**Background**

A research laboratory studies swarms of indoor robots. The robots on the floor can't see far, and flying robots empty their batteries within minutes. The laboratory needs a quadrotor that flies to a spot, attaches itself to the ceiling, stops its rotors, and serves as an eye and beacon for the others.

**Goals**

- Carry 600 g of payload, counting the camera, its computer and the ceiling gear, within a take-off mass of 2 kg.
- With charged batteries, lift at least a third more than that mass.
- Fly for 4 minutes at full mass. Alternatively, keep watch from the ceiling for an hour and still fly home.
- Withstand an 80 N downward pull while attached, about four times the greatest weight.
- Let go on command, unaided, and only while the rotors carry the robot.
- Look in every direction below the horizon, and mark a point on the floor with a visible spot.
- Find the range and direction of other robots out to 10 m, all round, above and below.
- Survive a level landing at 0.5 m/s.

**Constraints**

- Fits a circle of 550 mm and a height of 650 mm.
- The ceiling is flat, bare steel plate, 3 mm thick.
- Indoor use in dry, clean rooms, flown by trained staff.
- The laboratory's chargers take three-cell lithium packs of 11.1 V.
- Ten robots a year. This is a middle-priced research tool: cost matters, but less than mass.
- The maker is a small robotics firm. It has, or buys in, machining, sheet-metal work, composites, casting, moulding, several kinds of printing, circuit-board assembly and catalogue parts.

**Design reasoning**

**1. What the brief loads**

- Weight: 2 kg × 9.81 = 19.6 N. A third more asks for 26 N of thrust.
- Ceiling: 80 N of pull, which the release must also overcome.
- Landing at 0.5 m/s: I estimate 65 N a leg, to be tested. That is 4 × 65 / 2 = 130 m/s², or 13 g.

**2. Lift within 550 mm: four contra-rotating pairs**

The sensors need a band about 32 mm wide outside the rotors. Four single rotors could then be about 200 mm across.

I choose four pairs of 178 mm (7 x 5 inch) instead, each giving 7.4 N. Together they lift 29.6 N, or 1.51 times the weight. If a pair lifts 1.6 times what one rotor does, single 200 mm rotors at the same tip speed give 4 × 7.4 / 1.6 × (200/178)² = 23 N, which is too little. They would use less power, and I give that up.

The axes stand 129 mm from the centre, which leaves 4.6 mm between neighbouring circles. Each pair has a bought unit of two 1,430 rpm/V motors. At 6.5 A a motor gives 6.5 × 60 / (2π × 1,430) = 0.043 N m, its steady rating. Eight take 8 × 6.5 × 11.1 = 577 W, the draw at 2 kg.

**3. A column above the gap between the rotors**

Only 129 − 89 = 40 mm of radius stays clear of the rotors. The column's outer boards would need about nine flat decks of 56 mm square, each burying the one below. A column 65 mm square and 240 mm tall carries them on its outer faces, where they can be reached, with the batteries upright inside. The boards reach about 11 mm over the rotor circles, and the radio stick about 39 mm, which I accept.

**4. Arms that pass over their motors**

Each arm is a 2.5 mm upright blade that arches over the upper motor. A flat flange under it carries the motor and stiffens it sideways.

In the landing case the crown, 10 mm deep, sees 65 × 114 / (2.5 × 10² / 6) = 178 MPa. The notched root sees about the same. Phenolic laminate would break, so the spars are carbon plate. Its layers lie at 0, 90 and ±45°, as the arch turns through all of these, and I expect it to break near 300 MPa. Notches weaken it more than they would aluminium, so the root is to be tested.

The legs are the same sheet. A leg free for 113 mm below its fork buckles at π² × 45,000 × 13.7 / (4 × 113²) = 119 N. In phenolic it would buckle near 24 N. Nylon joints and nylon screws between leg and ring are meant to break first in a crash.

With the two plates at the spar roots this is 58.5 cm³ of sheet. In 7075-T6 aluminium it would weigh (2.8 − 1.6) × 58.5 = 70 g more, at the payload's expense. For that I accept carbon's dearer sheet and its abrasive, conducting dust, which is kept down by routing under water.

**5. Holding on without current**

An electromagnet would drain the packs all through the watch and drop the robot when they fail. A 20 mm neodymium ring magnet, rated 80 N, needs no current.

The rotors can't pull it off, since they only push up. A servo therefore drives a 2.5 mm rod through the magnet:

- The lever's arms are 28 and 12 mm, so the link carries 80 × 12/28 = 34 N.
- At the horn's full 7 mm radius that is 0.24 N m before friction, against 0.3 N m at stall. The horn starts near dead centre, where the magnet pulls hardest and the load's arm is short.
- The horn swings 130°, which gives 2 × 7 × sin 65° = 12.7 mm of pull and 5.4 mm of push.

The servo has power only while the flight computer reports thrust.

Four bowed ribs hold the magnet's face 166 mm above the column. This keeps the rotors over two diameters from the ceiling and the magnet about 190 mm from the magnetometer on the main board. Its field there is still about 2 × 10⁻⁷ × 1.5 / 0.19³ = 44 µT, as strong as the earth's, so the magnetometer has to be calibrated with the magnet fitted and its heading tested near the steel. Two prongs would steady only one diagonal, so all four ribs run on into prongs. One pair stands 47 mm from the axis, far enough out to pass the release servo, the other 35.5 mm. They limit rocking to between 2 and 4°, depending on its direction.

**6. A ring that sees all round**

Two layers of 0.6 mm circuit board, 15 mm apart, form a ring 500 mm across. Screwed spacers make them work as one beam, far stiffer than one 1.2 mm board of the same mass.

One quarter section serves eight times, turned over for the lower layer. Its chord is 353 mm, so nobody has to make a 500 mm board.

Thirty-two fins carry five infrared emitters each, 22.5° apart in bearing and elevation, against a half angle of 25°. Sixteen holders carry three photodiodes each, every 45° in each layer, against a half angle of 60°. The lower fins pass about 4 mm outside the rotor circles.

**7. Half a turn twice**

A full turn of pan would wind up the cables or need a slip ring. Half a turn of pan and half a turn of tilt cover everything below. The camera side, with 20 g to spare, weighs about 40 g. At 31 mm it needs at most 0.04 × 9.81 × 0.031 = 0.012 N m, against 0.06 N m rated. A laser beside the camera marks the floor.

**8. Supply and cables**

Two 2.8 Ah packs each feed one motor controller through a 40 A fuse. Diodes join them only for the electronics, so neither can charge the other. Each gives 26 A at 2 kg and 36 A at full throttle; at 20 C it allows 56 A.

Six phase wires lie under each arm. The gimbal's leads are tied on both sides of a 37 mm loop; a loop that reached a blade would be 61 mm long.

**Making ten a year**

Nothing here repays a mould or die.

- Routed phenolic, 1.5 and 2.5 mm: walls, shelves, flanges, ribs and camera platform. Tabs and slots locate the bonded ones.
- Routed carbon plate, edges sealed with epoxy: spars, legs and the two plates at the spar roots.
- Routed 7075-T6, black anodised: release lever.
- Nylon powder printing: fins, holders, joints, magnet holder and gimbal brackets, whose pockets and slanted seats would take many milling set-ups.
- Turned aluminium: guide tube and rod caps. Bent stainless wire: the link. Sawn phenolic: the release rod.
- Glass-epoxy circuit boards, etched and assembled: ring sections and the other electronics.
- Bought: motors, propellers, servos, magnet, camera, laser, sonar, packs, connectors and fasteners. Aluminium screws hold the wall boards, to keep steel from the magnetometer.

**Putting it together**

1. Bond the flanges to the spars. Set the arms between base and floor plates and draw these together with standoffs.
2. Stack the power board, dampers and flight computer on the floor plate.
3. Build the ceiling head with its ribs and the column's cap.
4. Bond three walls in a square jig. Slide the shelves, collars and head in from the back, then close the back wall.
5. Fit the outer boards, motors and ring blocks.
6. Fit the ring sections, upper ones first, then the fins and legs.
7. Hang the camera mount, tie the cables, and strap in the packs.
8. Fit the propellers last.

For service, the packs draw out at the back on a ribbon, the fins unplug after one screw, and the battery plugs outside the back wall are the main switch.

**Check against the brief**

- Size: met, 500 mm across against 550 mm and 546 mm high against 650 mm.
- Payload in 2 kg: missed. The budget was 1,650 g with 250 g of payload fitted. The detailed parts add up to an estimated 1,760 g, so about 490 g of the 600 g can fly. A further 110 g must be found, plus what the changes below add. A lighter ring has to be worked out first: its boards and fins weigh about 190 g.
- Thrust: 1.51 times the weight by the rotors' rating with charged packs; to be tested, as the boards shade the blade tips. Near the 9.9 V landing limit I expect only about 15 % in reserve.
- Flight time: 0.8 × 2.8 × 60 / 26 = 5.2 min; to be tested.
- An hour's watch: about 20 W takes 1.8 of the 4.5 Ah usable and leaves some 3 minutes of flight; to be tested.
- Holding 80 N: missed for now. The magnet's rating has no margin, and paint or steel under 2.5 mm lowers it. It needs a stronger magnet, and a release with more leverage to match. The lever's arms and the rod's stroke have to be worked out for that magnet and tried on a steel plate.
- Release, and only under thrust: to be tested.
- View below the horizon: met, by 180° each of pan and tilt. A leg hides a strip, but 10° of pan moves the lens 31 × sin 10° = 5 mm aside, enough to see past 2.5 mm of leg; the lens must take in more than 20° for this. Floor spot: to be tested in the laboratory's light, as the laser gives under 1 mW.
- Finding robots at 10 m: to be tested.
- Landing: to be tested. Spars and legs are strong enough by calculation, leaving aside what the notches do to the spars' roots; the nylon joints and ring blocks still have to be calculated.
- Chargers: met, both packs are three-cell, 11.1 V. Cost: not costed; parts and working hours have to be priced for ten robots.

Trade-offs, and what must change:

- A lost pack or main fuse stops both rotor pairs on one side, and the robot falls. Each controller must drive one motor of every pair, two turning each way, like ones on opposite corners; the four left lift 4 × 7.4 / 1.6 = 18.5 N with charged packs but only about 14 N near 9.9 V, so at 2 kg it still comes down, though slower. Twelve of the 24 phase wires then change sides, and their path through the 8 mm under the base plate has to be worked out. The longer wires add mass.
- The boards and rotors are uncovered. Guards that keep fingers out would cost more payload and thrust, so the instructions have the trained staff wear eye protection, keep everyone out of reach and from under the robot in flight, and disarm it by radio before they touch it. The hazard stays open: the laboratory has to be asked whether it will fly unguarded rotors on these terms, and if not, guards must be designed.
- The laser is a class 2 module, under 1 mW. One of 5 mW would be class 3R, too strong for a beam that sweeps a floor where people walk. The instructions still forbid aiming it at people.
- The ring gives an estimated 1 mm per newton between arms, so it is no handle.

The model that follows doesn't have the stronger magnet with its release, the shared wiring or the lighter ring. The magnet, the wiring and the laboratory's answer on unguarded rotors hold up its release. Would less than 600 g of payload do for the first robots?

design.py (build123d, millimetres) builds the pieces and their assembly, and ends with product, the parts list, where each made piece names the folder of its shop programs. Its other words: bodies: what moves as one, the first standing still; joins: how the copies of a body hold; joints: a tree, each at 0 in the pose drawn; stops: copies that meet at the end of a range; loops: pins that close a linkage; followers: pushed along until they touch; cables: drawn only; order: each copy with the way it comes from, and how far; show: about six seconds of the product at work; yearly: how many are made in a year; spec: the ratings, loads, sizes and flows of such a product; drives: what moves each axis; tools: tool points with their payload; balances: it walks, flies, swims or balances. Part 1 of 3:

FILE: design.py
"""An indoor swarm flyer with four coaxial rotor pairs, an infrared ring, a ceiling magnet and a pan-tilt camera."""

from math import atan2, cos, degrees, hypot, pi, radians, sin, sqrt

from build123d import *


# ---------------------------------------------------------------- sizes

THIN, THICK = 1.5, 2.5
SLOT_PLAY = 0.2  # room for the sheet's scatter and the epoxy in a slot
PRINT_PLAY = 0.15  # on each side of what a printed piece takes in
RELIEF = 1.7  # notch at a tab's root, for the cutter
TAP_PILOT, TAP_CLEAR = 1.6, 2.2  # holes for 2 mm thread-forming screws
M25_CLEAR, M3_CLEAR = 2.7, 3.2

# Column
COLUMN, COLUMN_Z, COLUMN_H = 65, 140, 240
INSIDE = COLUMN - 2 * THIN
TAB, TAB_LEAD = 16, 0.4
EAR_Y, EAR_L = 25, 6  # the shelves slide in from the back, each on two ears and its front tab
CORNER_TABS, CORNER_TAB = (175, 280, 358), 12  # they square the walls to each other
FLOOR_Z, SHELF_Z, COLLAR_Z, BULKHEAD_Z, CAP_Z = 148, 234.5, (246, 308), 343.5, 375.5  # undersides
WINDOW_R = 3.5
LOW_WINDOW = (155, 227)
SIDE_WINDOWS = [(22, *LOW_WINDOW), (32, 253, 303), (32, 315, 338), (32, 350, 370)]  # width, from, to
BACK_WINDOW = 48
SLIT_U, SLIT_W, SLIT_Z = 21, 8, (262, 328)
VENT_D, VENT_PITCH, VENT_Z = 7.5, 11, (352, 363)

# Batteries
PACK_W, PACK_T, PACK_H, PACK_PLAY = 34, 25, 105, 1.5
PACK_Z, PACK_LEAD_Z = SHELF_Z + THIN, 5
STRAP_W, STRAP_T, STRAP_Z = 16, 1, 264
RIBBON_W, RIBBON_T, RIBBON_END = 12, 0.4, 55  # at the packs' mid-height

# Arms
ARMS = (45, 135, 225, 315)
MOTOR_R = 129
SPAR_Z, SPAR_ROOT, SPAR_END = 133, 8, 238
BASE_Z = SPAR_Z - THIN
BEAM_H = 11
ARCH_R, ARCH_Z, ARCH_IN, ARCH_TOP, ARCH_BLEND = 30, 140, 16.5, 160, 12
ROOT_TAB, FLANGE_TABS = (12, 36), [(56, 68), (96, 108), (149, 159)]
FLANGE_W, FLANGE_FROM, FLANGE_TO, FLANGE_D = 12, 42, 165, 45
BASE_CORNER = 41.5
TIE_R, TIE_W, TIE_T, BEAM_TIE_R = 84, 2.5, 1, 178
RING_LEAD_D, RING_LANE, HEAD_LEAD_D, HEAD_LANE = 1.2, 2.5, 1.2, 2.7  # twin leads beside a spar and a rib

# Stack through the column's foot
STACK_R, FOOT_GAP, TALL_GAP, DAMPER_D, DAMPER_H = 20, 8, 12, 8, 8
STACK = [(STACK_R, 0), (0, STACK_R), (-STACK_R, 0), (0, -STACK_R)]
STUD, DAMPER_THREAD = 6, 4

# Motor unit, from the face that bears on the arm's flange
BELL_D, BELL_H, BELL_GAP = 28, 13, 1
PILOT_D, EAR_R, EAR_T = 29, 18.5, 3
TUBE_D, TUBE_L = 11, 11
STATOR_D, STATOR_STACK, STATOR_TEETH, BELL_MAGNETS = 22, 5, 12, 14
SHAFT_D, SLEEVE_D, BEARING_W, SHAFT_BEARING, SLEEVE_BEARING = 3, 5, 2.5, 6, 8
CLIP_GROOVE, CLIP_RIM, CLIP_T, CLIP_PLAY = 0.1, 0.8, 0.4, 0.05
UPPER_SEAT, LOWER_SEAT, SHAFT_END = -18, -36, -42
SLEEVE_END, COLLET_TOP, COLLET_L = -29, -30, 23.5
SPINNER_D, SPINNER_L, SPINNER_THREAD = 11.5, 22.5, 12.5

# Propellers, 7 x 5 inch
PROP_D, PROP_PITCH, HUB_D, HUB_H, PROP_BORE = 177.8, 127, 13, 7, 6
UPPER_BORE = 8  # the sleeve's end holds a third bearing for the shaft
BLADE = [(4, 7, 4), (12, 10, 2.6), (22, 15.5, 2), (34, 18.5, 1.7), (50, 16.5, 1.4), (68, 12, 1.1), (82, 7.5, 0.8), (PROP_D / 2, 3, 0.5)]  # radius, chord, thickness
UPPER_ANGLES, LOWER_ANGLES = (70, 100, 110, -45), (64, 88, 92, -38)

# Sensor ring
RING_OUT, RING_IN, RING_Z, RING_GAP, RING_T = 250, 215, 140, 15, 0.6
RING_SPLIT = 0.25  # off each end of a section
TONGUES = [(0, 205, 4, 7), (-22.5, 211, 1.5, 3.5), (22.5, 211, 1.5, 3.5)]  # bearing, radius, half angles at the tip and the root
FIN_ANGLES, RECEIVER_ANGLES = (-33.75, -11.25, 11.25, 33.75), (-22.5, 22.5)
FIN_R, FIN_W, FIN_T, FIN_RISE, FIN_BEND, FIN_TIP = 238, 10, 3.5, 15, 18, 3.5  # the lower tips stay 4 outside the propellers' circles
FOOT_L, FOOT_H = 13, 6
SPACER_SCREW, FIN_PEG, FIN_SOCKET = -9.5, -4, -18.3  # from the fin's outer face
PEG_D, PEG_L, PEG_SCREW, SPIGOT_D, SPIGOT_H = 4.5, 7, -4.3, 6.4, 0.5
EMITTER_ANGLES, EMITTER_SEAT = (0, 22.5, 45, 67.5, 90), FIN_BEND + 1.3
BOSS_D, BOSS_TOP, BOSS_H = 7, 5.7, 2.5
RECEIVER_R, RECEIVER_L, RECEIVER_W, RECEIVER_H, RECEIVER_LOW, RECEIVER_STEP = 229, 28, 8, 13, 7.5, 3.5
RECEIVER_SCREW, RECEIVER_PEG, RECEIVER_SHAFTS = 6.8, -12, (11.9, 2.2, -5.3)
DIODE_W, DIODE_L, DIODE_T, DIODE_H, DIODE_TOP = 4.5, 6, 3.2, 5, 2.5  # BPV22NF, side view: body, height over the lens, and lens to top edge
DIODE_LEAD, DIODE_STUB, UPRIGHT_DIODE = 1.1, 1.4, -10.5
LEAD_PITCH, EMITTER_LEAD, EMITTER_FLANGE = 2.54, 6.3, 3.8  # the emitters' leads are soldered 1.5 clear of the nylon
MIDDLE_POSTS, FLANK_POSTS = (245, 12), (228, 9.5)  # radius and offset: at a section's middle, and on both sides of its end fins
JOINT_R, JOINT_T = (224, 241), 7
BLOCK_FROM, BLOCK_TO, BLOCK_SCREW = 208, 246, 212.5
SECTION_R, SECTION_PEG, SECTION_SCREW = 232.5, 3.2, 7.5  # each section's end has a peg and a steel screw of its own
RING_PORT = (222, 39.5)  # radius and bearing of the bus sockets

# Legs
LEG_R, LEG_TOP_W, LEG_TIP_W, LEG_SCREWS = 243, 12, 9, (116.5, 123)
CRASH_T, CRASH_FORK, CRASH_Z = 5, 6.5, 113
CRASH_NUT = 3.8  # down to the nuts' undersides
CRASH_TOP = RING_Z - RING_GAP / 2 - RING_T

# Hoop and ceiling head
HEIGHT = 546
HOOP_Z, HOOP_R, RIB_W, NECK_Z, NECK_H, NECK_R = 468, 47.5, 7, 510, 10, 6.5
RIB_OUTER_BEND, RIB_INNER_BEND = 105, 86
RIB_FOOT, RIB_FOOT_Z, RIB_LAP = (3, 19), 369, 12
RIB_SCREW, RIB_BOSS = (13, 505), 7
PRONG_R, OUTER_PRONG_R, PRONG_Z, PRONG_W = 35.5, 46.75, 543, 3.5
MAGNET_D, MAGNET_BORE, MAGNET_SINK, MAGNET_H = 20, 6.5, 12, 5  # 80 N, four times the greatest weight, on a steel ceiling 2.5 thick or more
MAGNET_Z = HEIGHT - MAGNET_H
CUP_D, CUP_FLOOR, POST_D, HUB_LOW, HUB_TOP = 22.6, 2.5, 11, 509, 513
GUIDE_D, GUIDE_L, GUIDE_HEAD, GUIDE_SUNK, GUIDE_THREAD = 6, 17, 10.6, 0.1, 9
GUIDE_NUT_Z, GUIDE_NUT_H, GUIDE_NUT_FLATS = 530.8, 5.2, 10
GUIDE_LAND, GUIDE_SLOT = (MAGNET_SINK - GUIDE_HEAD) / 2 - GUIDE_SUNK, (1, 0.7)
ROD_D, ROD_L, ROD_STROKE, ROD_STOP = 2.5, 44, 5.4, 6.5  # the stop lies past the crank's reach
ROD_CAP_D, ROD_CAP_T, ROD_SLEEVE_D, ROD_SLEEVE_L = 7, 1, 4.2, 3
ROD_TOP = HEIGHT - GUIDE_SUNK
ROD_FOOT = ROD_TOP - ROD_L - 2 * ROD_CAP_T
LEVER_L, LEVER_X, LEVER_NOSE, LEVER_REST = 28, 12, 3.5, 13
LEVER_Z = ROD_FOOT - LEVER_NOSE + LEVER_X * sin(radians(LEVER_REST))
CRANK_X, CRANK_Z, CRANK_SWING = -23, 514, 130  # it starts near dead centre: the magnet lets go after about 22 degrees, at 0.17 of the servo's 0.3 N m
WIRE_D, WIRE_BEND, WIRE_OFFSET, WIRE_TAIL, WIRE_HOLE = 1.5, 1.5, 2.6, 3, 1.6
KEEPER_D, KEEPER_L, KEEPER_PLAY = 2.6, 2, 0.15
DISC_D, DISC_Z, DISC_POST = 56, 486, 9

# Micro servo, from the underside of its ears; the output is the z axis
SERVO_L, SERVO_W, SERVO_EARS, SERVO_EAR_T, SERVO_HOLES = 22.8, 12.2, 32.3, 2.5, (-19.2, 8.6)
SERVO_UP, SERVO_DOWN, SERVO_AXIS, SERVO_BOSS, SERVO_BOSS_H = 6.8, 15.9, 6.1, 11.6, 4
SERVO_MID, SERVO_LEAD, SERVO_PLAY = SERVO_AXIS - SERVO_L / 2, -12, 0.5
SPLINE_D, SPLINE_TOP = 4.8, 13.8  # 21-tooth micro servo spline
HORN_FACE, HORN_T, HORN_HUB, HORN_REACH, HORN_TIP = 15, 1.5, 7.2, 7, 2
HORN_BACK = 2  # what a bracket leaves behind the horn

# Camera mount
PAN_Z, TILT_Z, TILT_X = 100, 64, 8
MOUNT_W, YOKE_BACK, YOKE_WALL, YOKE_FRAME, AXLE_D, BRACKET_T = 16.4, -11, 2.6, 5.5, 5, 5.5
AXLE_PLAY, SPINE_T = 0.5, 4  # each frame is open on one side, where the servo slides in with its lead on, and has a spine on the other
LUG_W, LUG_H, LUG_L, LUG_BAR, BUNDLE = 5, 5.5, 3.8, 2, 2  # the gimbal's leads are tied to a lug on the bracket and one on the yoke
PLATFORM_TIE = -33.5
PLATFORM_Z, PLATFORM_W, PLATFORM_X, PLATFORM_SCREW = 49, 18, (-50, 45), 5.6
IDLER_X = YOKE_BACK - AXLE_PLAY - BRACKET_T
HORN_BRACKET_X = TILT_X + HORN_FACE - HORN_T
CAMERA_X, CAMERA_SCREWS, CAMERA_GAP, CAMERA_T, CAMERA_END, LENS_Z = -4, (-43, -24), 3, 1.6, -56, 33
CAMERA_Z = PLATFORM_Z - CAMERA_GAP
LASER_X, LASER_D, LASER_Z = 40.5, 6, (34, 51.5)

# Boards. On the column: face, centre across and height, size, screw holes, sockets by name, and the heading of those that lie flat
BOARD_T, BOARD_GAP, BOARD_CORNER, PLUG_H = 1.6, 6, 2, 4.3
FRONT, RIGHT, BACK, LEFT = 0, 90, 180, 270
CONTROLLER = dict(at=(0, 190), size=(66, 62), holes=[(u, v) for u in (-16.5, 16.5) for v in (-27, 27)], ports={"bus in": (-26.5, 27.2), "bus out": (26.5, 27.2), "supply": (0, 26.8)})
CHANNELS, PHASE_V, CONTROLLER_SKIRT = [(k - 1.5) * 16.5 for k in range(4)], -31, 7  # the motors' sockets lie on a skirt under the lower screws
MAIN = dict(at=(0, 263), size=(56, 186), holes=[(u, v) for u in (-23, 23) for v in (-87, 0, 87)], lying={"head": 90, "computer": 0, "hub": 180, "flight": 180, "motors": 0},
            ports={"supply": (10, -85), "bottom": (-10, -85), "flight": (-24.5, -67), "motors": (24.5, -58), "computer": (24.5, 58), "hub": (-24.5, -32), "head": (11, 87)})
AERIAL_AT, AERIAL_D, AERIAL_RISE, AERIAL_L, AERIAL_LEAN = (20, -40), 0.8, 6, 22, 28
COMPUTER = dict(at=(-9.5, 295), size=(44, 86), holes=[(u, v) for u in (-18, 18) for v in (-39, 39)], ports={"main": (-18.5, 26), "camera": (0, -39.5)},
                lying={"main": 180, "camera": 270})
USB_V, USB_L, USB_SHELL, USB_PLUG, USB_DEEP = -25.5, 14, (13.1, 5.7), (12, 4.5), 9  # USB type A
USB_PIN_X, USB_PINS, USB_LEG_X, USB_LEGS, USB_HOLES = -13.04, (-3.5, -1, 1, 3.5), -10.33, (-6.57, 6.57), (0.95, 2.3)  # Molex 67643, from its mouth
STICK_W, STICK_END = 19, 78
POSITIONING = dict(at=(0, 293), size=(50, 64), holes=[(u, v) for u in (-21, 21) for v in (-28, 28)], ports={"hub": (21.5, -16), "upper ring": (21.5, 12), "lower ring": (21.5, -1)},
                   lying={"hub": 0, "upper ring": 0, "lower ring": 0})
HUB = dict(at=(0, 241), size=(56, 38), holes=[(u, v) for u in (-24, 24) for v in (-15.5, 15.5)], ports={"main": (24.5, -6.1), "positioning": (24.5, 6.1)}, lying={"main": 0, "positioning": 0})
WALL_BOARDS = [(FRONT, CONTROLLER), (FRONT, COMPUTER), (RIGHT, CONTROLLER), (RIGHT, POSITIONING), (RIGHT, HUB), (LEFT, MAIN)]
POWER = dict(size=(54, 57), holes=STACK, ports={"front plus": (8, -23.5), "front minus": (-8, -23.5), "right plus": (23.5, 8), "right minus": (23.5, -8), "main": (-18.5, -11.5)})
FLIGHT = dict(size=(48, 48), holes=STACK, ports={"main": (-13, 18)})
BOTTOM = dict(size=(54, 54), holes=STACK, ports={"main": (-20.5, -13), "pan": (-20, 13), "tilt": (20, 12), "laser": (20, 22)}, lying={"main": 180, "pan": 0, "tilt": 180, "laser": 180})
TOP = dict(holes=[(0, -DISC_POST), (0, DISC_POST)], ports={"main": (0, -19), "servo": (-16, -11.5), "hall": (0, 19)})
SONAR_AT, SONAR_BOARD, SONAR_D, SONAR_H, SONAR_GAP = (0, -25.3), (22.1, 19.9), 16.4, 15.5, 2.5  # LV-MaxSonar on its pin header, beside the camera's bar
XT60_U, XT60, XT60_NOSE, XT60_GRIP = 12.5, (15.5, 16, 8.1), (13.3, 7.8, 5.9), 8  # XT60 connector
XT60_PITCH, XT60_PIN_V, XT60_MOUTH, XT60_BACK, XT60_HOLE = 7.2, 20.5, 16.4, 1.9, 2.7  # XT60PW-M, from its pins: the plugs stand 12 out of the back wall
XT60_LEG, XT60_SLOT, XT60_CUP_HOLE, LEAD_HOLE = (6.75, 6), (1.7, 0.6), 4.5, 2.8
MR30_W, MR30_T, MR30_PITCH, MR30_LEG, MR30_HOLES = 12.2, 5.2, 3.5, (6.5, 5), (1.9, 1)  # MR30PW-FB motor connector
MR30_BACK, MR30_MOUTH, MR30_NOSE, MR30_END = 4, 9.2, 14.2, 19.2  # from its pins
POWER_Z = FLOOR_Z + THIN + FOOT_GAP
FLIGHT_Z = POWER_Z + BOARD_T + TALL_GAP + DAMPER_H
BOTTOM_Z = BASE_Z - FOOT_GAP
BRACKET_Z, BRACKET_FOOT = BOTTOM_Z - BOARD_T, 2.5

UP = (Align.CENTER, Align.CENTER, Align.MIN)
DOWN = (Align.CENTER, Align.CENTER, Align.MAX)


# ---------------------------------------------------------------- shared features

def polar(radius, angle, centre=(0, 0)):
    return centre[0] + radius * cos(radians(angle)), centre[1] + radius * sin(radians(angle))


def box_between(x, y, z):
    """A block between two values on each axis."""
    return Solid.make_box(abs(x[1] - x[0]), abs(y[1] - y[0]), abs(z[1] - z[0]), Plane((min(x), min(y), min(z))))


def rod_along(start, way, d, length):
    return Solid.make_cylinder(d / 2, length, Plane(start, z_dir=way))


def turned(*profile):
    """A solid of revolution about z from (radius, z) points."""
    with BuildPart() as part:
        with BuildSketch(Plane.XZ):
            with BuildLine():
                Polyline(*profile, close=True)
            make_face()
        revolve(axis=Axis.Z)
    return part.part


def tab_shape(length):
    """A tab with a lead-in that stands on the x axis, and the two cutter reliefs at its root."""
    with BuildSketch() as tab:
        Rectangle(length, 2 * THIN)
        chamfer(tab.vertices(), TAB_LEAD)
    with BuildSketch() as reliefs:
        with Locations((-(length + RELIEF) / 2, 0), ((length + RELIEF) / 2, 0)):
            Circle(RELIEF / 2)
    return tab.sketch, reliefs.sketch


def screw_places(board):
    return [(board["at"][0] + u, board["at"][1] + v) for u, v in board["holes"]]


# ---------------------------------------------------------------- column

def wall_outline(face, width, levels, windows):
    """A wall with its slots for the shelves, its corner joints, its windows and the holes for the boards on that face."""
    top, notch, back = COLUMN_Z + COLUMN_H, INSIDE / 2 - THICK, {RIGHT: 1, LEFT: -1}.get(face)
    half = [(20, COLUMN_Z), (notch, FLOOR_Z + 0.3), (width / 2, FLOOR_Z + 0.3), (width / 2, top)]
    tab, reliefs = tab_shape(CORNER_TAB)
    corners = [Pos(side * INSIDE / 2, z) * Rot(0, 0, -90 * side) for side in (-1, 1) for z in CORNER_TABS]
    with BuildSketch() as wall:
        Polygon(*half, *[(-u, z) for u, z in reversed(half)], align=None)
        with Locations(*[(0, z + THIN / 2) for z in (levels[:1] if back else levels)]):
            SlotCenterToCenter(TAB, THIN + SLOT_PLAY, mode=Mode.SUBTRACT)
        if back:
            with Locations(*[(back * INSIDE / 2, z + THIN / 2) for z in levels[1:]]):
                SlotCenterToCenter(INSIDE - 2 * EAR_Y + EAR_L, THIN + SLOT_PLAY, mode=Mode.SUBTRACT)
                RegularPolygon(THIN, 4, mode=Mode.SUBTRACT)  # lead-in
            with Locations(*corners):
                add(tab)
                add(reliefs, mode=Mode.SUBTRACT)
        else:
            with Locations(*corners):
                Rectangle(CORNER_TAB + SLOT_PLAY, 2 * THIN, align=(Align.CENTER, Align.MIN), mode=Mode.SUBTRACT)
                with GridLocations(CORNER_TAB + SLOT_PLAY - RELIEF, 0, 2, 1):
                    Circle(RELIEF / 2, mode=Mode.SUBTRACT)
        for wide, low, high in windows:
            with Locations((0, (low + high) / 2)):
                RectangleRounded(wide, high - low, WINDOW_R, mode=Mode.SUBTRACT)
        for board in [board for side, board in WALL_BOARDS if side == face]:
            with Locations(*screw_places(board)):
                Circle(M25_CLEAR / 2, mode=Mode.SUBTRACT)
        if face in (FRONT, BACK):
            with Locations((0, sum(VENT_Z) / 2)):
                with GridLocations(VENT_PITCH, VENT_Z[1] - VENT_Z[0], 5, 2):
                    Circle(VENT_D / 2, mode=Mode.SUBTRACT)
    return wall.sketch


LEVELS = (FLOOR_Z, SHELF_Z, *COLLAR_Z, BULKHEAD_Z, CAP_Z)


def make_front_wall():
    outline = wall_outline(FRONT, COLUMN, LEVELS, SIDE_WINDOWS[:1])
    with BuildPart() as wall:
        with BuildSketch():
            add(outline)
            with Locations((-SLIT_U, sum(SLIT_Z) / 2), (SLIT_U, sum(SLIT_Z) / 2)):  # the battery strap passes here
                RectangleRounded(SLIT_W, SLIT_Z[1] - SLIT_Z[0], WINDOW_R, mode=Mode.SUBTRACT)
        extrude(amount=THIN)
    return wall.part


def make_back_wall():
    windows = [(BACK_WINDOW, *LOW_WINDOW), (BACK_WINDOW, SHELF_Z + 1, BULKHEAD_Z - 1.5)]  # plugs, batteries
    outline = wall_outline(BACK, COLUMN, (FLOOR_Z, CAP_Z), windows)
    with BuildPart() as wall:
        extrude(outline, amount=THIN)
    return wall.part


def make_left_wall():
    outline = wall_outline(LEFT, INSIDE, LEVELS, SIDE_WINDOWS)
    with BuildPart() as wall:
        extrude(outline, amount=THIN)
    return wall.part


def make_right_wall():
    outline = wall_outline(RIGHT, INSIDE, LEVELS, SIDE_WINDOWS)
    with BuildPart() as wall:
        extrude(outline, amount=THIN)
    return wall.part


def shelf_outline(faces, ears=True):
    """The column's inside square, with a tab toward each of these faces and an ear for each side wall."""
    shapes = [(tab_shape(TAB), [Rot(0, 0, face) * Pos(0, -INSIDE / 2) for face in faces])]
    if ears:
        shapes.append((tab_shape(EAR_L), [Pos(side * INSIDE / 2, EAR_Y) * Rot(0, 0, 90) for side in (-1, 1)]))
    with BuildSketch() as shelf:
        Rectangle(INSIDE, INSIDE)
        for (tab, reliefs), places in shapes:
            with Locations(*places):
                add(tab)
                add(reliefs, mode=Mode.SUBTRACT)
    return shelf.sketch


def root_cuts():
    """Slots for the spars' root tabs, the stack's holes and a hole in the middle."""
    with BuildSketch() as cuts:
        with PolarLocations(sum(ROOT_TAB) / 2, 4, ARMS[0]):
            SlotCenterToCenter(ROOT_TAB[1] - ROOT_TAB[0], THICK + SLOT_PLAY)
        with Locations(*STACK):
            Circle(M3_CLEAR / 2)
        Circle(SPAR_ROOT - 2)
    return cuts.sketch


def make_floor_plate():
    outline, cuts = shelf_outline((FRONT, RIGHT, BACK, LEFT), ears=False), root_cuts()
    with BuildPart() as floor:
        with BuildSketch():
            add(outline)
            add(cuts, mode=Mode.SUBTRACT)
        extrude(amount=THIN)
    return floor.part


def make_base_plate():
    cuts = root_cuts()
    with BuildPart() as base:
        with BuildSketch():
            Rectangle(COLUMN, COLUMN)
            Rectangle(2 * BASE_CORNER, 2 * BASE_CORNER, rotation=45, mode=Mode.INTERSECT)
            add(cuts, mode=Mode.SUBTRACT)
        extrude(amount=THIN)
    return base.part


def make_shelf():  # under and over the batteries
    outline = shelf_outline([FRONT])
    with BuildPart() as shelf:
        with BuildSketch():
            add(outline)
            with GridLocations(32, 32, 2, 2):
                RectangleRounded(18, 18, WINDOW_R, mode=Mode.SUBTRACT)
        extrude(amount=THIN)
    return shelf.part


def make_battery_collar():  # the packs slide in from the back between its two smooth edges
    outline = shelf_outline([FRONT])
    with BuildPart() as collar:
        with BuildSketch():
            add(outline)
            with Locations((0, INSIDE / 2 - PACK_T)):
                Rectangle(PACK_W + PACK_PLAY, INSIDE, mode=Mode.SUBTRACT)
            with Locations((-PACK_W / 2, -PACK_T), (PACK_W / 2, -PACK_T)):
                Circle(RELIEF, mode=Mode.SUBTRACT)
            with Locations(*[(side * (PACK_W + PACK_PLAY) / 2, INSIDE / 2) for side in (-1, 1)]):  # lead-in
                RegularPolygon(2, 4, mode=Mode.SUBTRACT)
        extrude(amount=THIN)
    return collar.part


def make_column_cap():
    outline = shelf_outline((FRONT, BACK))
    with BuildPart() as cap:
        with BuildSketch():
            add(outline)
            with PolarLocations(RIB_LAP + INSIDE / 2, 4, ARMS[0]):  # half laps with the ribs
                SlotCenterToCenter(INSIDE, THICK + SLOT_PLAY, mode=Mode.SUBTRACT)
            with PolarLocations(22, 4):
                Circle(4.5, mode=Mode.SUBTRACT)
        extrude(amount=THIN)
    return cap.part


# ---------------------------------------------------------------- arms and legs

def make_arm_spar():
    """x is the radius and y the height. It arches over the motor's upper bell."""
    low, high = RING_Z - BEAM_H / 2, RING_Z + BEAM_H / 2
    tabs = [(ROOT_TAB, FLOOR_Z), *[(span, SPAR_Z) for span in (ROOT_TAB, *FLANGE_TABS)]]
    shapes = [tab_shape(b - a) for (a, b), _ in tabs]
    with BuildPart() as spar:
        with BuildSketch() as side:
            Polygon((SPAR_ROOT, SPAR_Z), (FLANGE_TO, SPAR_Z), (FLANGE_TO + 10, low), (SPAR_END, low), (SPAR_END, high), (MOTOR_R, high), (MOTOR_R, FLOOR_Z), (SPAR_ROOT, FLOOR_Z), align=None)
            with Locations((MOTOR_R, ARCH_Z)):
                Circle(ARCH_R)
            with Locations((MOTOR_R, SPAR_Z - ARCH_R)):
                Rectangle(2 * ARCH_R, 2 * ARCH_R, mode=Mode.SUBTRACT)
            fillet([v for v in side.vertices() if abs(v.X - MOTOR_R) < ARCH_R and v.Y > ARCH_Z], ARCH_BLEND)
            chamfer(side.vertices().group_by(Axis.X)[-1], 1)
            with Locations((MOTOR_R, ARCH_TOP - ARCH_IN - 10)):
                SlotCenterToCenter(20, 2 * ARCH_IN, rotation=90, mode=Mode.SUBTRACT)
            for ((a, b), z), (tab, reliefs) in zip(tabs, shapes):
                with Locations(((a + b) / 2, z)):
                    add(tab)
                    add(reliefs, mode=Mode.SUBTRACT)
            with Locations((TIE_R, SPAR_Z)):  # the cable tie passes here
                SlotCenterToCenter(TIE_W + 0.5, 2 * TIE_T + 0.4, mode=Mode.SUBTRACT)
            with Locations((BLOCK_SCREW, RING_Z)):
                Circle(TAP_CLEAR / 2, mode=Mode.SUBTRACT)
        extrude(amount=THICK)
    return spar.part


def make_arm_flange():
    """Stiffens the spar sideways, ties the feet of its arch and carries the motor."""
    with BuildPart() as flange:
        with BuildSketch() as plan:
            with Locations(((FLANGE_FROM + FLANGE_TO) / 2, 0)):
                RectangleRounded(FLANGE_TO - FLANGE_FROM, FLANGE_W, 2)
            with Locations((MOTOR_R, 0)):
                Circle(FLANGE_D / 2)
            fillet([v for v in plan.vertices() if abs(v.X - MOTOR_R) < FLANGE_D / 2], 8)
            with Locations((MOTOR_R, 0)):
                Circle(PILOT_D / 2 + 0.1, mode=Mode.SUBTRACT)
                with PolarLocations(EAR_R, 4, 45):
                    Circle(M25_CLEAR / 2, mode=Mode.SUBTRACT)
            for a, b in FLANGE_TABS:
                with Locations(((a + b) / 2, 0)):
                    SlotCenterToCenter(b - a, THICK + SLOT_PLAY, mode=Mode.SUBTRACT)
        extrude(amount=THIN)
    return flange.part


def make_leg():
    top = CRASH_TOP - CRASH_T
    with BuildPart() as leg:
        with BuildSketch():
            with BuildLine():
                Polyline((LEG_TIP_W / 2, LEG_TIP_W / 2), (LEG_TOP_W / 2, CRASH_Z), (LEG_TOP_W / 2, top), (-LEG_TOP_W / 2, top), (-LEG_TOP_W / 2, CRASH_Z), (-LEG_TIP_W / 2, LEG_TIP_W / 2))
                CenterArc((0, LEG_TIP_W / 2), LEG_TIP_W / 2, 180, 180)
            make_face()
            with Locations(*[(0, z) for z in LEG_SCREWS]):
                Circle(TAP_CLEAR / 2, mode=Mode.SUBTRACT)
        extrude(amount=THICK)
    return leg.part


JOINT_SCREWS = [(r, t) for r in JOINT_R for t in (-JOINT_T, JOINT_T)]
SECTION_PEGS, SECTION_SCREWS = ([(SECTION_R, -t), (SECTION_R, t)] for t in (SECTION_PEG, SECTION_SCREW))
RING_POSTS = [(MIDDLE_POSTS[0], side * MIDDLE_POSTS[1]) for side in (-1, 1)]
RING_POSTS += [polar(side * FLANK_POSTS[1], a + 90, polar(FLANK_POSTS[0], a)) for a in (FIN_ANGLES[0], FIN_ANGLES[-1]) for side in (-1, 1)]


def make_crash_joint():
    """A plastic fork under the ring that breaks before the leg or the arm does. z = 0 is its top."""
    fork, slot = CRASH_Z - CRASH_TOP, THICK / 2 + PRINT_PLAY
    with BuildPart() as joint:
        with BuildSketch():
            with Locations((sum(JOINT_R) / 2, 0)):
                RectangleRounded(JOINT_R[1] - JOINT_R[0] + 9, 2 * JOINT_T + 8.5, 4)
        extrude(amount=-CRASH_T)
        add(box_between((LEG_R - LEG_TOP_W / 2, LEG_R + LEG_TOP_W / 2), (-CRASH_FORK / 2, CRASH_FORK / 2), (fork, 0)))
        add(box_between((LEG_R - LEG_TOP_W, LEG_R + LEG_TOP_W), (-slot, slot), (fork, -CRASH_T)), mode=Mode.SUBTRACT)
        chamfer([e for e in joint.edges().group_by(Axis.Z)[0].filter_by(Axis.X) if abs(e.center().Y) < THICK], 0.5)
        with Locations(*JOINT_SCREWS):
            Hole(M3_CLEAR / 2, CRASH_T)
        with BuildSketch(Plane.XY.offset(2.4 - CRASH_NUT)):  # the nuts slide in from the sides and lie on a floor
            with Locations(*[Pos(r, t) * Rot(0, 0, 90 if t > 0 else -90) for r, t in JOINT_SCREWS]):
                RegularPolygon(5.5 / 2 + PRINT_PLAY, 6, major_radius=False)
                Rectangle(JOINT_T, 5.5 + 2 * PRINT_PLAY, align=(Align.MIN, Align.CENTER))
        extrude(amount=-2.4 - PRINT_PLAY, mode=Mode.SUBTRACT)
        with BuildSketch():  # room for the lower sections' own pegs and screws
            with Locations(*[(SECTION_R, side * (SECTION_PEG + SECTION_SCREW) / 2) for side in (-1, 1)]):
                SlotCenterToCenter(SECTION_SCREW - SECTION_PEG, 4.4, rotation=90)
        extrude(amount=-2, mode=Mode.SUBTRACT)
        for z in LEG_SCREWS:
            add(rod_along((LEG_R, -CRASH_FORK, z - CRASH_TOP), (0, 1, 0), TAP_CLEAR, 2 * CRASH_FORK), mode=Mode.SUBTRACT)
    return joint.part


def locating_peg():
    """Stands on z = 0 and fits a screw's clearance hole."""
    r = TAP_CLEAR / 2 - PRINT_PLAY
    return turned((0, 0), (r, 0), (r, 1.5), (r - 0.4, 2), (0, 2))


def make_ring_block():  # joins four ring sections to a spar's end, and keeps them when the crash joint's screws shear
    wide, high, peg = THICK / 2 + PRINT_PLAY, BEAM_H / 2 + PRINT_PLAY, locating_peg()
    with BuildPart() as block:
        with BuildSketch():
            with Locations(((BLOCK_FROM + BLOCK_TO) / 2, 0)):
                Rectangle(BLOCK_TO - BLOCK_FROM, 6)
            with Locations(*[(r, 0) for r in JOINT_R]):
                SlotCenterToCenter(2 * JOINT_T, 7, rotation=90)
            with Locations((SECTION_R, 0)):
                SlotCenterToCenter(2 * SECTION_SCREW, 5, rotation=90)
            with Locations(*JOINT_SCREWS):
                Circle(M3_CLEAR / 2, mode=Mode.SUBTRACT)
            with Locations(*SECTION_SCREWS):
                Circle(TAP_PILOT / 2, mode=Mode.SUBTRACT)
        extrude(amount=RING_GAP / 2, both=True)
        with Locations(*[Rot(turn, 0, 0) * Pos(r, t, RING_GAP / 2) for turn in (0, 180) for r, t in SECTION_PEGS]):
            add(peg)
        add(rod_along((BLOCK_SCREW, 0, 0), (0, 1, 0), 5.5, 7))
        add(box_between((BLOCK_FROM, SPAR_END), (-wide, wide), (-high, high)), mode=Mode.SUBTRACT)
        chamfer(block.faces().sort_by(Axis.X)[0].inner_wires()[0].edges(), 0.5)
        add(rod_along((BLOCK_SCREW, 0, 0), (0, 1, 0), TAP_PILOT, 7), mode=Mode.SUBTRACT)
        add(rod_along((BLOCK_SCREW, 0, 0), (0, -1, 0), TAP_CLEAR, 3), mode=Mode.SUBTRACT)
    return block.part


# ---------------------------------------------------------------- sensor ring

def section_holes():
    """Each hole of a ring section: x, y and diameter."""
    holes = [(x, y, M25_CLEAR) for x, y in RING_POSTS]
    holes += [(*polar(FIN_R + r, a), d) for a in FIN_ANGLES for r, d in ((SPACER_SCREW, TAP_CLEAR), (FIN_PEG, SPIGOT_D + 2 * PRINT_PLAY))]
    holes += [(*polar(RECEIVER_R + r, a), TAP_CLEAR) for a in RECEIVER_ANGLES for r in (RECEIVER_SCREW, RECEIVER_PEG)]
    ends = [(r, JOINT_T, M3_CLEAR) for r in JOINT_R] + [(SECTION_R, t, TAP_CLEAR) for t in (SECTION_PEG, SECTION_SCREW)]
    return holes + [(*polar(t, side * (45 - 90), polar(r, side * 45)), d) for side in (-1, 1) for r, t, d in ends]


def make_ring_section():
    """A quarter of one layer, about the ring's axis. Turned over, it serves the lower layer."""
    outer, inner = 45 - degrees(RING_SPLIT / RING_OUT), 45 - degrees(RING_SPLIT / RING_IN)
    with BuildPart() as section:
        with BuildSketch() as plan:
            with BuildLine():
                CenterArc((0, 0), RING_OUT, -outer, 2 * outer)
                Line(polar(RING_OUT, -outer), polar(RING_IN, -inner))
                Line(polar(RING_OUT, outer), polar(RING_IN, inner))
                start = -inner
                for bearing, radius, tip, root in sorted(TONGUES):
                    CenterArc((0, 0), RING_IN, start, bearing - root - start)
                    Polyline(polar(RING_IN, bearing - root), polar(radius, bearing - tip), polar(radius, bearing + tip), polar(RING_IN, bearing + root))
                    start = bearing + root
                CenterArc((0, 0), RING_IN, start, inner - start)
            make_face()
            fillet([v for v in plan.vertices() if abs(v.Y) < RING_IN / 2], 8)
            for x, y, d in section_holes():
                with Locations((x, y)):
                    Circle(d / 2, mode=Mode.SUBTRACT)
        extrude(amount=RING_T)
    return section.part


EMITTER_SEATS = [Pos(-FIN_BEND, 0, FIN_RISE) * Rot(0, 90 - a, 0) * Pos(0, 0, EMITTER_SEAT) for a in EMITTER_ANGLES]


def fin_band(outer, inner, low, end):
    """The fin's curve between two radii, from a height on its stem to a length past its bend."""
    centre = (-FIN_BEND, FIN_RISE)
    with BuildSketch() as band:
        with BuildLine():
            CenterArc(centre, outer, 0, 90)
            CenterArc(centre, inner, 0, 90)
            Polyline(polar(outer, 0, centre), (outer - FIN_BEND, low), (inner - FIN_BEND, low), polar(inner, 0, centre))
            Polyline(polar(outer, 90, centre), (-FIN_BEND - end, FIN_RISE + outer), (-FIN_BEND - end, FIN_RISE + inner), polar(inner, 90, centre))
        make_face()
    return Plane.XZ * band.sketch


def make_emitter_fin():
    """Holds five emitters from level to upright. x = 0 is its outer face, z = 0 the board. Its peg plugs into the spacer, where a screw from outside locks it."""
    inner = FIN_BEND - FIN_T
    body, channel = fin_band(FIN_BEND, inner, 0, FIN_TIP), fin_band(inner + 1, inner - 1, FOOT_H + 1, FIN_TIP - 1)
    seat = FIN_BEND - EMITTER_SEAT
    boss = turned((0, seat - 1), (BOSS_D / 2, seat - 1), (BOSS_D / 2, seat), (BOSS_TOP / 2, seat + BOSS_H), (0, seat + BOSS_H))
    with BuildPart() as fin:
        extrude(body, amount=FIN_W / 2, both=True)
        fillet(fin.edges().group_by(Axis.X)[0].filter_by(Axis.Z), 3)
        with BuildSketch() as foot:
            with Locations((-FOOT_L / 2, 0)):
                Rectangle(FOOT_L, FIN_W)
            fillet(foot.vertices().group_by(Axis.X)[0], 4)
        extrude(amount=FOOT_H)
        add(turned((0, 0), (PEG_D / 2, 0), (PEG_D / 2, 0.5 - PEG_L), (PEG_D / 2 - 0.5, -PEG_L), (0, -PEG_L)).moved(Pos(FIN_PEG, 0)))
        extrude(channel, amount=2, both=True, mode=Mode.SUBTRACT)  # the return wire lies here
        with Locations(*EMITTER_SEATS):
            add(boss)
            Cylinder(EMITTER_FLANGE / 2 + PRINT_PLAY, BOSS_H, align=UP, mode=Mode.SUBTRACT)
            Box(3.2, 1, FIN_T + 1, align=DOWN, mode=Mode.SUBTRACT)
        add(rod_along((SPACER_SCREW, 0, 0), (0, 0, 1), 3.8 + 2 * PRINT_PLAY, 2), mode=Mode.SUBTRACT)  # the head of the spacer's screw keys it
        add(rod_along((0, 0, PEG_SCREW), (-1, 0, 0), TAP_PILOT, FOOT_L), mode=Mode.SUBTRACT)
    return fin.part


def make_fin_spacer():
    """Carries a fin's stem on between the layers. Screwed to both, it makes them one beam."""
    half, bore = RING_GAP / 2, PEG_D + 2 * PRINT_PLAY
    with BuildPart() as spacer:
        with BuildSketch() as plan:
            with Locations((-FOOT_L / 2, 0)):
                Rectangle(FOOT_L, FIN_W)
            fillet(plan.vertices().group_by(Axis.X)[0], 4)
            with Locations((SPACER_SCREW, 0)):
                Circle(TAP_PILOT / 2, mode=Mode.SUBTRACT)
        extrude(amount=half, both=True)
        with Locations((FIN_PEG, 0)):  # a spigot for each board, round the bore for the fins' pegs
            Cylinder(SPIGOT_D / 2, RING_GAP + 2 * SPIGOT_H)
            ends = spacer.edges().group_by(Axis.Z)
            chamfer(ends[0] + ends[-1], 0.2)
            Hole(bore / 2)
        for side in (-1, 1):
            add(rod_along((0, 0, side * (half + RING_T + PEG_SCREW)), (-1, 0, 0), TAP_CLEAR, -FIN_PEG), mode=Mode.SUBTRACT)
    return spacer.part


RECEIVER_SLOPE = RECEIVER_H - RECEIVER_LOW
DIODE_SEATS = [Pos(x, 0, z) * Rot(0, 90 - a, 0) * Pos(0, 0, -DIODE_T) for x, z, a in (
    (RECEIVER_L / 2, RECEIVER_LOW - DIODE_TOP, 0), (*polar(DIODE_TOP, -45, (RECEIVER_STEP - RECEIVER_SLOPE, RECEIVER_H)), 45), (UPRIGHT_DIODE, RECEIVER_H, 90))]


def make_receiver_holder():
    """Aims three photodiodes level, at 45 degrees and upright. Each drops in from above, its legs formed to point straight down their shaft."""
    half, peg, wide = RECEIVER_L / 2, locating_peg(), DIODE_W / 2 + PRINT_PLAY
    pocket = box_between((-DIODE_TOP - PRINT_PLAY, DIODE_L - DIODE_TOP + PRINT_PLAY), (-wide, wide), (0, DIODE_H))
    legs = box_between((0, DIODE_L - DIODE_TOP + DIODE_STUB + 0.4), (-1.8, 1.8), (DIODE_LEAD - 0.6, DIODE_H))
    heel = (DIODE_SEATS[1] * Pos(-DIODE_TOP - PRINT_PLAY, 0, 0)).position
    with BuildPart() as holder:
        with BuildSketch(Plane.XZ):
            Polygon((-half, 0), (half, 0), (half, RECEIVER_LOW), (RECEIVER_STEP, RECEIVER_LOW), (RECEIVER_STEP - RECEIVER_SLOPE, RECEIVER_H), (-half, RECEIVER_H), align=None)
        extrude(amount=RECEIVER_W / 2, both=True)
        with Locations(Pos(RECEIVER_PEG, 0) * Rot(180, 0, 0)):
            add(peg)
        with Locations(*DIODE_SEATS):
            add(pocket, mode=Mode.SUBTRACT)
            add(legs, mode=Mode.SUBTRACT)
        add(box_between((heel.X, 0), (-wide, wide), (heel.Z, RECEIVER_H)), mode=Mode.SUBTRACT)
        for x in RECEIVER_SHAFTS:
            add(box_between((x - 1, x + 1), (-1.8, 1.8), (0, RECEIVER_H)), mode=Mode.SUBTRACT)
        add(rod_along((RECEIVER_SCREW, 0, 0), (0, 0, 1), TAP_PILOT, 6.2), mode=Mode.SUBTRACT)
    return holder.part


def make_emitter():
    with BuildPart() as lamp:
        with BuildSketch(Plane.XZ):
            with BuildLine():
                Polyline((0, 5.2), (0, 0), (EMITTER_FLANGE / 2, 0), (EMITTER_FLANGE / 2, 1), (1.5, 1), (1.5, 3.7))
                CenterArc((0, 3.7), 1.5, 0, 90)
            make_face()
        revolve(axis=Axis.Z)
        with GridLocations(LEAD_PITCH, 0, 2, 1):
            Box(0.5, 0.5, EMITTER_LEAD, align=DOWN)
    return lamp.part


def make_photodiode():
    """It looks along z from its back; its legs leave the edge toward +x."""
    lens, edge = DIODE_W / 2 - 0.15, DIODE_L - DIODE_TOP
    with BuildPart() as diode:
        add(box_between((-DIODE_TOP, edge), (-DIODE_W / 2, DIODE_W / 2), (0, DIODE_T)))
        with Locations((0, 0, DIODE_H - lens)):
            Sphere(lens)
        with Locations(*[(edge + DIODE_STUB / 2, side * LEAD_PITCH / 2, DIODE_LEAD) for side in (-1, 1)]):
            Box(DIODE_STUB, 0.45, 0.4)
    return diode.part


# ---------------------------------------------------------------- hoop and ceiling head

def rib_outline():
    """x is the radius and y the height."""
    inner_r, outer_top, inner_top = HOOP_R - RIB_W, NECK_Z - HOOP_Z, NECK_Z - NECK_H - HOOP_Z

    def drop(bend, step):
        return HOOP_Z - sqrt(bend ** 2 - (bend - step) ** 2)

    outer_low = (RIB_FOOT[1], drop(RIB_OUTER_BEND, HOOP_R - RIB_FOOT[1]))
    inner_low = (RIB_FOOT[0], drop(RIB_INNER_BEND, inner_r - RIB_FOOT[0]))
    with BuildSketch() as rib:
        with BuildLine():
            Polyline(inner_low, (RIB_FOOT[0], RIB_FOOT_Z), (RIB_FOOT[1], RIB_FOOT_Z), outer_low)
            TangentArc((HOOP_R, HOOP_Z), outer_low, tangent=(0, -1))
            TangentArc((inner_r, HOOP_Z), inner_low, tangent=(0, -1))
            CenterArc((HOOP_R - outer_top, HOOP_Z), outer_top, 0, 90)
            CenterArc((inner_r - inner_top, HOOP_Z), inner_top, 0, 90)
            Polyline((HOOP_R - outer_top, NECK_Z), (0, NECK_Z), (0, NECK_Z - NECK_H), (inner_r - inner_top, NECK_Z - NECK_H))
        make_face()
        with Locations((0, NECK_Z)):
            Rectangle(2 * NECK_R, 3 * NECK_H, mode=Mode.SUBTRACT)
        with Locations((0, CAP_Z + THIN / 2)):  # half lap with the cap
            SlotCenterToCenter(2 * RIB_LAP, THIN + SLOT_PLAY, mode=Mode.SUBTRACT)
    return rib.sketch


def make_hoop_rib():
    """Its prong stands farther out, so that the release servo slides in past it."""
    outline, outer, inner = rib_outline(), OUTER_PRONG_R + PRONG_W / 2, OUTER_PRONG_R - PRONG_W / 2
    with BuildPart() as rib:
        with BuildSketch():
            add(outline)
            Polygon((HOOP_R - 1.5, HOOP_Z - 2), (outer, NECK_Z - 7), (outer, PRONG_Z), (inner, PRONG_Z), (inner, NECK_Z - 7), (HOOP_R - RIB_W + 0.5, HOOP_Z + 16), align=None)
            with Locations((OUTER_PRONG_R, PRONG_Z)):
                Circle(PRONG_W / 2)
        extrude(amount=THICK)
        with Locations(RIB_SCREW):
            Hole(TAP_CLEAR / 2)
    return rib.part


def make_prong_rib():
    """A rib that runs on into a prong, which keeps the robot from tipping off its magnet."""
    outline, outer, inner = rib_outline(), (PRONG_R + PRONG_W / 2, PRONG_Z), (PRONG_R - PRONG_W / 2, PRONG_Z)
    roots = (17, NECK_Z - 4), (10, NECK_Z - 2)
    with BuildPart() as rib:
        with BuildSketch():
            add(outline)
            with BuildLine():
                TangentArc(outer, roots[0], tangent=(0, -1))
                TangentArc(inner, roots[1], tangent=(0, -1))
                CenterArc((PRONG_R, PRONG_Z), PRONG_W / 2, 0, 180)
                Line(*roots)
            make_face()
        extrude(amount=THICK)
        with Locations(RIB_SCREW):
            Hole(TAP_CLEAR / 2)
    return rib.part


RELEASE_SERVO = Plane((CRANK_X, HORN_T / 2 - HORN_FACE, CRANK_Z), x_dir=(0, 0, -1), z_dir=(0, 1, 0)).location
RIB_SIDES = (1, -1, 1, -1)  # the side of each rib on which its screw's head lies
HALL = Pos(0, CUP_D / 2 + 0.2, MAGNET_Z + MAGNET_H / 2)  # level with the magnet's middle, it reads next to nothing until a steel ceiling bends the field

def make_magnet_holder():
    """Cup, post, four lugs for the ribs, the lever's clevis, the servo's frame and two posts for the round board."""
    stop, slot, lever_slot = ROD_FOOT + ROD_CAP_T + ROD_SLEEVE_L + ROD_STOP, THICK / 2 + PRINT_PLAY, THIN / 2 + 0.25
    cup, rim, seat, bore = MAGNET_Z - CUP_FLOOR, MAGNET_Z + 2, MAGNET_D / 2 + PRINT_PLAY, GUIDE_D / 2 + PRINT_PLAY
    way, sleeve, pocket, hall_top = ROD_D / 2 + 0.4, ROD_SLEEVE_D / 2 + 0.5, GUIDE_NUT_FLATS + 2 * PRINT_PLAY, HALL.position.Z + 1
    post = turned((way, stop), (sleeve, stop), (sleeve, HUB_LOW), (8.5, HUB_LOW), (8.5, HUB_TOP), (POST_D / 2, HUB_TOP + 3), (POST_D / 2, GUIDE_NUT_Z - 4), (7.5, GUIDE_NUT_Z - 2), (7.5, cup - 2),
                  (CUP_D / 2, cup), (CUP_D / 2, rim), (seat + 0.3, rim), (seat, rim - 0.3), (seat, MAGNET_Z), (bore, MAGNET_Z), (bore, ROD_TOP - GUIDE_L - 1), (way, ROD_TOP - GUIDE_L - 1))
    frame = Plane(RELEASE_SERVO).offset(SERVO_EAR_T)
    spine, front = CRANK_X + MOUNT_W / 2, frame.origin.Y
    with BuildPart() as holder:
        add(post)
        with BuildSketch(frame):
            with Locations((SERVO_MID, 0)):
                RectangleRounded(SERVO_EARS + 0.6, MOUNT_W, 3)
        extrude(amount=YOKE_FRAME)
        with BuildSketch(Plane.XY.offset(RIB_SCREW[1])):  # web from the frame to the post
            Polygon((spine - 1, front), (spine + 1, front), (-2, -4.7), (-4.7, -2.5), (spine - 1, front + YOKE_FRAME), align=None)
        extrude(amount=HUB_TOP - RIB_SCREW[1])
        with BuildSketch(Plane.XY.offset(NECK_Z + 1)):  # over the rib it is a solid wedge, so that the servo doesn't give way
            Polygon((spine - 2, front), (spine + 3, front), (0, -5), (-5, 0), (spine, front + YOKE_FRAME + 2), (spine - 2, front + YOKE_FRAME), align=None)
        extrude(amount=CRANK_Z - SERVO_MID + SERVO_EARS / 2 - NECK_Z - 1)
        with BuildSketch(frame):  # open to the outside: the servo slides out past the rib
            with Locations((SERVO_MID, SERVO_W / 2)):
                Rectangle(SERVO_L + SERVO_PLAY, 2 * SERVO_W + SERVO_PLAY)
            with Locations(*[(x, 0) for x in SERVO_HOLES]):
                Circle(TAP_PILOT / 2)
        extrude(amount=YOKE_FRAME, mode=Mode.SUBTRACT)
        for angle, side in zip(ARMS, RIB_SIDES):
            turn, screw = Rot(0, 0, angle), (RIB_SCREW[0], 0, RIB_SCREW[1])
            add(box_between((5, RIB_SCREW[0] + 3.5), (-3, 3), (NECK_Z - NECK_H + 1, NECK_Z + 0.5)).moved(turn))
            add(rod_along(screw, (0, -side, 0), 4.6, RIB_BOSS).moved(turn))
            add(box_between((NECK_R, 25), (-slot, slot), (NECK_Z - NECK_H, NECK_Z + 0.5)).moved(turn), mode=Mode.SUBTRACT)
            add(rod_along(screw, (0, -side, 0), TAP_PILOT, RIB_BOSS + 0.6).moved(turn), mode=Mode.SUBTRACT)
            add(rod_along(screw, (0, side, 0), TAP_CLEAR, 3).moved(turn), mode=Mode.SUBTRACT)
        with BuildSketch(Plane.XZ):
            Polygon((LEVER_X - 3, LEVER_Z), (LEVER_X + 3, LEVER_Z), (LEVER_X + 3, HUB_LOW), (LEVER_X - 1, HUB_TOP), (7, HUB_TOP), (7, HUB_LOW), (LEVER_X - 3, HUB_LOW - 2), align=None)
            with Locations((LEVER_X, LEVER_Z)):
                Circle(3)
        extrude(amount=3, both=True)
        add(box_between((LEVER_X - 4, LEVER_X + 4), (-lever_slot, lever_slot), (LEVER_Z - 4, LEVER_Z + 5)), mode=Mode.SUBTRACT)
        add(rod_along((LEVER_X, -3, LEVER_Z), (0, 1, 0), 2.2, 6), mode=Mode.SUBTRACT)
        for x, y in TOP["holes"]:
            add(rod_along((x, y, DISC_Z + BOARD_T), (0, 0, 1), 5, HUB_TOP - DISC_Z - BOARD_T))
            add(rod_along((x, y, DISC_Z + BOARD_T), (0, 0, 1), TAP_PILOT, 6), mode=Mode.SUBTRACT)
        with BuildSketch(Plane.XY.offset(GUIDE_NUT_Z + GUIDE_NUT_H)):  # the guide's nut slides in from the back
            RegularPolygon(pocket / 2, 6, major_radius=False, rotation=90)
            Rectangle(pocket, 10, align=(Align.CENTER, Align.MIN))
        extrude(amount=-GUIDE_NUT_H - 2 * PRINT_PLAY, mode=Mode.SUBTRACT)
        add(box_between((-3.2, 3.2), (seat + 0.3, CUP_D / 2 + 1.2), (cup, hall_top)))  # seat of the Hall sensor
        add(box_between((-2 - PRINT_PLAY, 2 + PRINT_PLAY), (HALL.position.Y, CUP_D), (cup, hall_top)), mode=Mode.SUBTRACT)
    return holder.part


def make_guide_tube():  # a hollow countersunk M6 screw: it clamps the magnet and guides the rod
    bore, head, shank = ROD_D / 2 + 0.05, GUIDE_HEAD / 2, GUIDE_D / 2
    seat, sleeve, deep = ROD_CAP_D / 2 + 0.1, ROD_SLEEVE_D / 2 + 0.1, ROD_CAP_T + ROD_SLEEVE_L + 0.2
    body = turned((bore, -GUIDE_L), (shank - 0.6, -GUIDE_L), (shank, 0.6 - GUIDE_L), (shank, shank - head - GUIDE_LAND), (head, -GUIDE_LAND), (head, 0),
                  (seat, 0), (seat, -ROD_CAP_T), (sleeve, -ROD_CAP_T), (sleeve, -deep), (bore, -deep))
    with BuildPart() as tube:
        add(body)
        Box(2 * GUIDE_HEAD, *GUIDE_SLOT, align=DOWN, mode=Mode.SUBTRACT)  # driver slot
    return tube.part


def make_release_rod():
    with BuildPart() as rod:
        Cylinder(ROD_D / 2, ROD_L, align=UP)
    return rod.part


def make_rod_cap():  # one pushes on the ceiling, the other rides on the lever
    with BuildPart() as cap:
        Cylinder(ROD_CAP_D / 2, ROD_CAP_T, align=UP)
        Cylinder(ROD_SLEEVE_D / 2, ROD_CAP_T + ROD_SLEEVE_L, align=UP)
        with Locations((0, 0, ROD_CAP_T + ROD_SLEEVE_L)):
            Hole(ROD_D / 2 + 0.025, ROD_SLEEVE_L)
    return cap.part


def make_release_lever():  # from its pivot along -x
    with BuildPart() as lever:
        with BuildSketch():
            Polygon((0, -3), (0, 2.5), (-LEVER_X, 2), (-LEVER_L, 2.4), (-LEVER_L, -2.4), (-LEVER_X, -5), align=None)
            for x, radius in ((0, 3), (-LEVER_X, LEVER_NOSE), (-LEVER_L, 2.4)):
                with Locations((x, 0)):
                    Circle(radius)
        extrude(amount=THIN)
        Hole(1.05)
        with Locations((-LEVER_L, 0)):
            Hole(WIRE_HOLE / 2)
    return lever.part


CRANK_PIN = polar(HORN_REACH, -CRANK_SWING / 2, (CRANK_X, CRANK_Z))
LEVER_PIN = polar(LEVER_L, 180 + LEVER_REST, (LEVER_X, LEVER_Z))
LINK_L = hypot(CRANK_PIN[0] - LEVER_PIN[0], CRANK_PIN[1] - LEVER_PIN[1])


def make_release_link():  # hard-drawn wire along z, with a straight tail at each end that pushes through its hole; 270 MPa against the magnet
    with BuildPart() as link:
        with BuildLine() as path:
            FilletPolyline((0, -WIRE_TAIL, 0), (0, WIRE_OFFSET, 0), (0, WIRE_OFFSET, LINK_L), (0, -WIRE_TAIL, LINK_L), radius=WIRE_BEND)
        with BuildSketch(Plane.XZ.offset(WIRE_TAIL)):
            Circle(WIRE_D / 2)
        sweep(path=path.line)
    return link.part


def make_link_keeper():  # a sleeve crimped on each of the link's tails
    return turned((WIRE_D / 2, 0), (KEEPER_D / 2, 0), (KEEPER_D / 2, KEEPER_L), (WIRE_D / 2, KEEPER_L))


def make_magnet():
    sink = (MAGNET_SINK - MAGNET_BORE) / 2
    return turned((MAGNET_BORE / 2, 0), (MAGNET_D / 2 - 0.3, 0), (MAGNET_D / 2, 0.3), (MAGNET_D / 2, MAGNET_H - 0.3), (MAGNET_D / 2 - 0.3, MAGNET_H), (MAGNET_SINK / 2, MAGNET_H), (MAGNET_BORE / 2, MAGNET_H - sink))


def make_hall_sensor():
    with BuildPart() as sensor:
        add(box_between((-2, 2), (0, 1.5), (-1.5, 1.5)))
        with Locations(*[(x, 0.9, -1.5) for x in (-1.27, 0, 1.27)]):
            Box(0.4, 0.4, 4, align=DOWN)
    return sensor.part


# ---------------------------------------------------------------- servos and camera mount

def make_servo_case():
    with BuildPart() as case:
        with BuildSketch(Plane.XY.offset(-SERVO_DOWN)):
            with Locations((SERVO_MID, 0)):
                RectangleRounded(SERVO_L, SERVO_W, 0.6)
        extrude(amount=SERVO_DOWN + SERVO_UP)
        for z in (3.6, -10):  # seams between lid, middle and floor
            with BuildSketch(Plane.XY.offset(z)):
                with Locations((SERVO_MID, 0)):
                    Rectangle(SERVO_L + 1, SERVO_W + 1)
                    Rectangle(SERVO_L - 0.5, SERVO_W - 0.5, mode=Mode.SUBTRACT)
            extrude(amount=0.25, mode=Mode.SUBTRACT)
        with BuildSketch():
            with Locations((SERVO_MID, 0)):
                RectangleRounded(SERVO_EARS, SERVO_W, 1)
            with Locations(*[(x, 0) for x in SERVO_HOLES]):
                Circle(TAP_CLEAR / 2, mode=Mode.SUBTRACT)
        extrude(amount=SERVO_EAR_T)
        with BuildSketch(Plane.XY.offset(SERVO_UP)):
            Circle(SERVO_BOSS / 2)
            with Locations((-6.6, 0)):
                Circle(2.8)
        extrude(amount=SERVO_BOSS_H)
        with Locations((0, 0, SERVO_UP + SERVO_BOSS_H)):
            Hole(SPLINE_D / 2 + 0.05, 4)
    return case.part


def make_servo_output():
    with BuildPart() as output:
        with Locations((0, 0, SPLINE_TOP)):
            Cylinder(SPLINE_D / 2, SPLINE_TOP - SERVO_UP, align=DOWN)
            with PolarLocations(SPLINE_D / 2, 21):
                Box(0.5, 0.3, 2.6, align=DOWN, mode=Mode.SUBTRACT)
            Hole(1, 4)
    return output.part


def horn_outline(play=0):
    """The horn's hub and its arm, along +x."""
    with BuildSketch() as horn:
        Circle(HORN_HUB / 2 + play)
        Polygon((0, -2.6 - play), (HORN_REACH, -HORN_TIP - play), (HORN_REACH, HORN_TIP + play), (0, 2.6 + play), align=None)
        with Locations((HORN_REACH, 0)):
            Circle(HORN_TIP + play)
    return horn.sketch


def make_servo_horn():
    outline = Pos(0, 0, HORN_FACE) * horn_outline()
    with BuildPart() as horn:
        extrude(outline, amount=-HORN_T)
        with Locations((0, 0, HORN_FACE)):
            Cylinder(HORN_HUB / 2, 3.7, align=DOWN)
            Hole(TAP_CLEAR / 2)
        with Locations((0, 0, SPLINE_TOP)):
            Cylinder(SPLINE_D / 2, 3, align=DOWN, mode=Mode.SUBTRACT)
        with Locations((HORN_REACH, 0, HORN_FACE)):
            Hole(WIRE_HOLE / 2)
    return horn.part


PAN_SERVO = Plane((0, 0, PAN_Z), x_dir=(0, -1, 0), z_dir=(0, 0, -1)).location
PAN_HORN = PAN_SERVO * Rot(0, 0, 90)
TILT_SERVO = Plane((TILT_X, 0, TILT_Z), x_dir=(0, 0, -1), z_dir=(1, 0, 0)).location
YOKE_TOP = PAN_Z - HORN_FACE + HORN_T


PAN_LUG = Pos(0, -SERVO_MID - SERVO_EARS / 2, PAN_Z + LUG_H / 2)
YOKE_LUG = Pos(0, -MOUNT_W / 2, YOKE_TOP - LUG_H / 2)


def tie_lug():
    """It stands out toward -y, with a slot behind its bar for a cable tie."""
    with BuildPart() as lug:
        add(box_between((-LUG_W / 2, LUG_W / 2), (1.5, -LUG_L), (-LUG_H / 2, LUG_H / 2)))
        with Locations((0, LUG_BAR - LUG_L, 0)):
            Box(LUG_W, TIE_T + 0.4, TIE_W + 0.5, align=(Align.CENTER, Align.MIN, Align.CENTER), mode=Mode.SUBTRACT)
    return lug.part
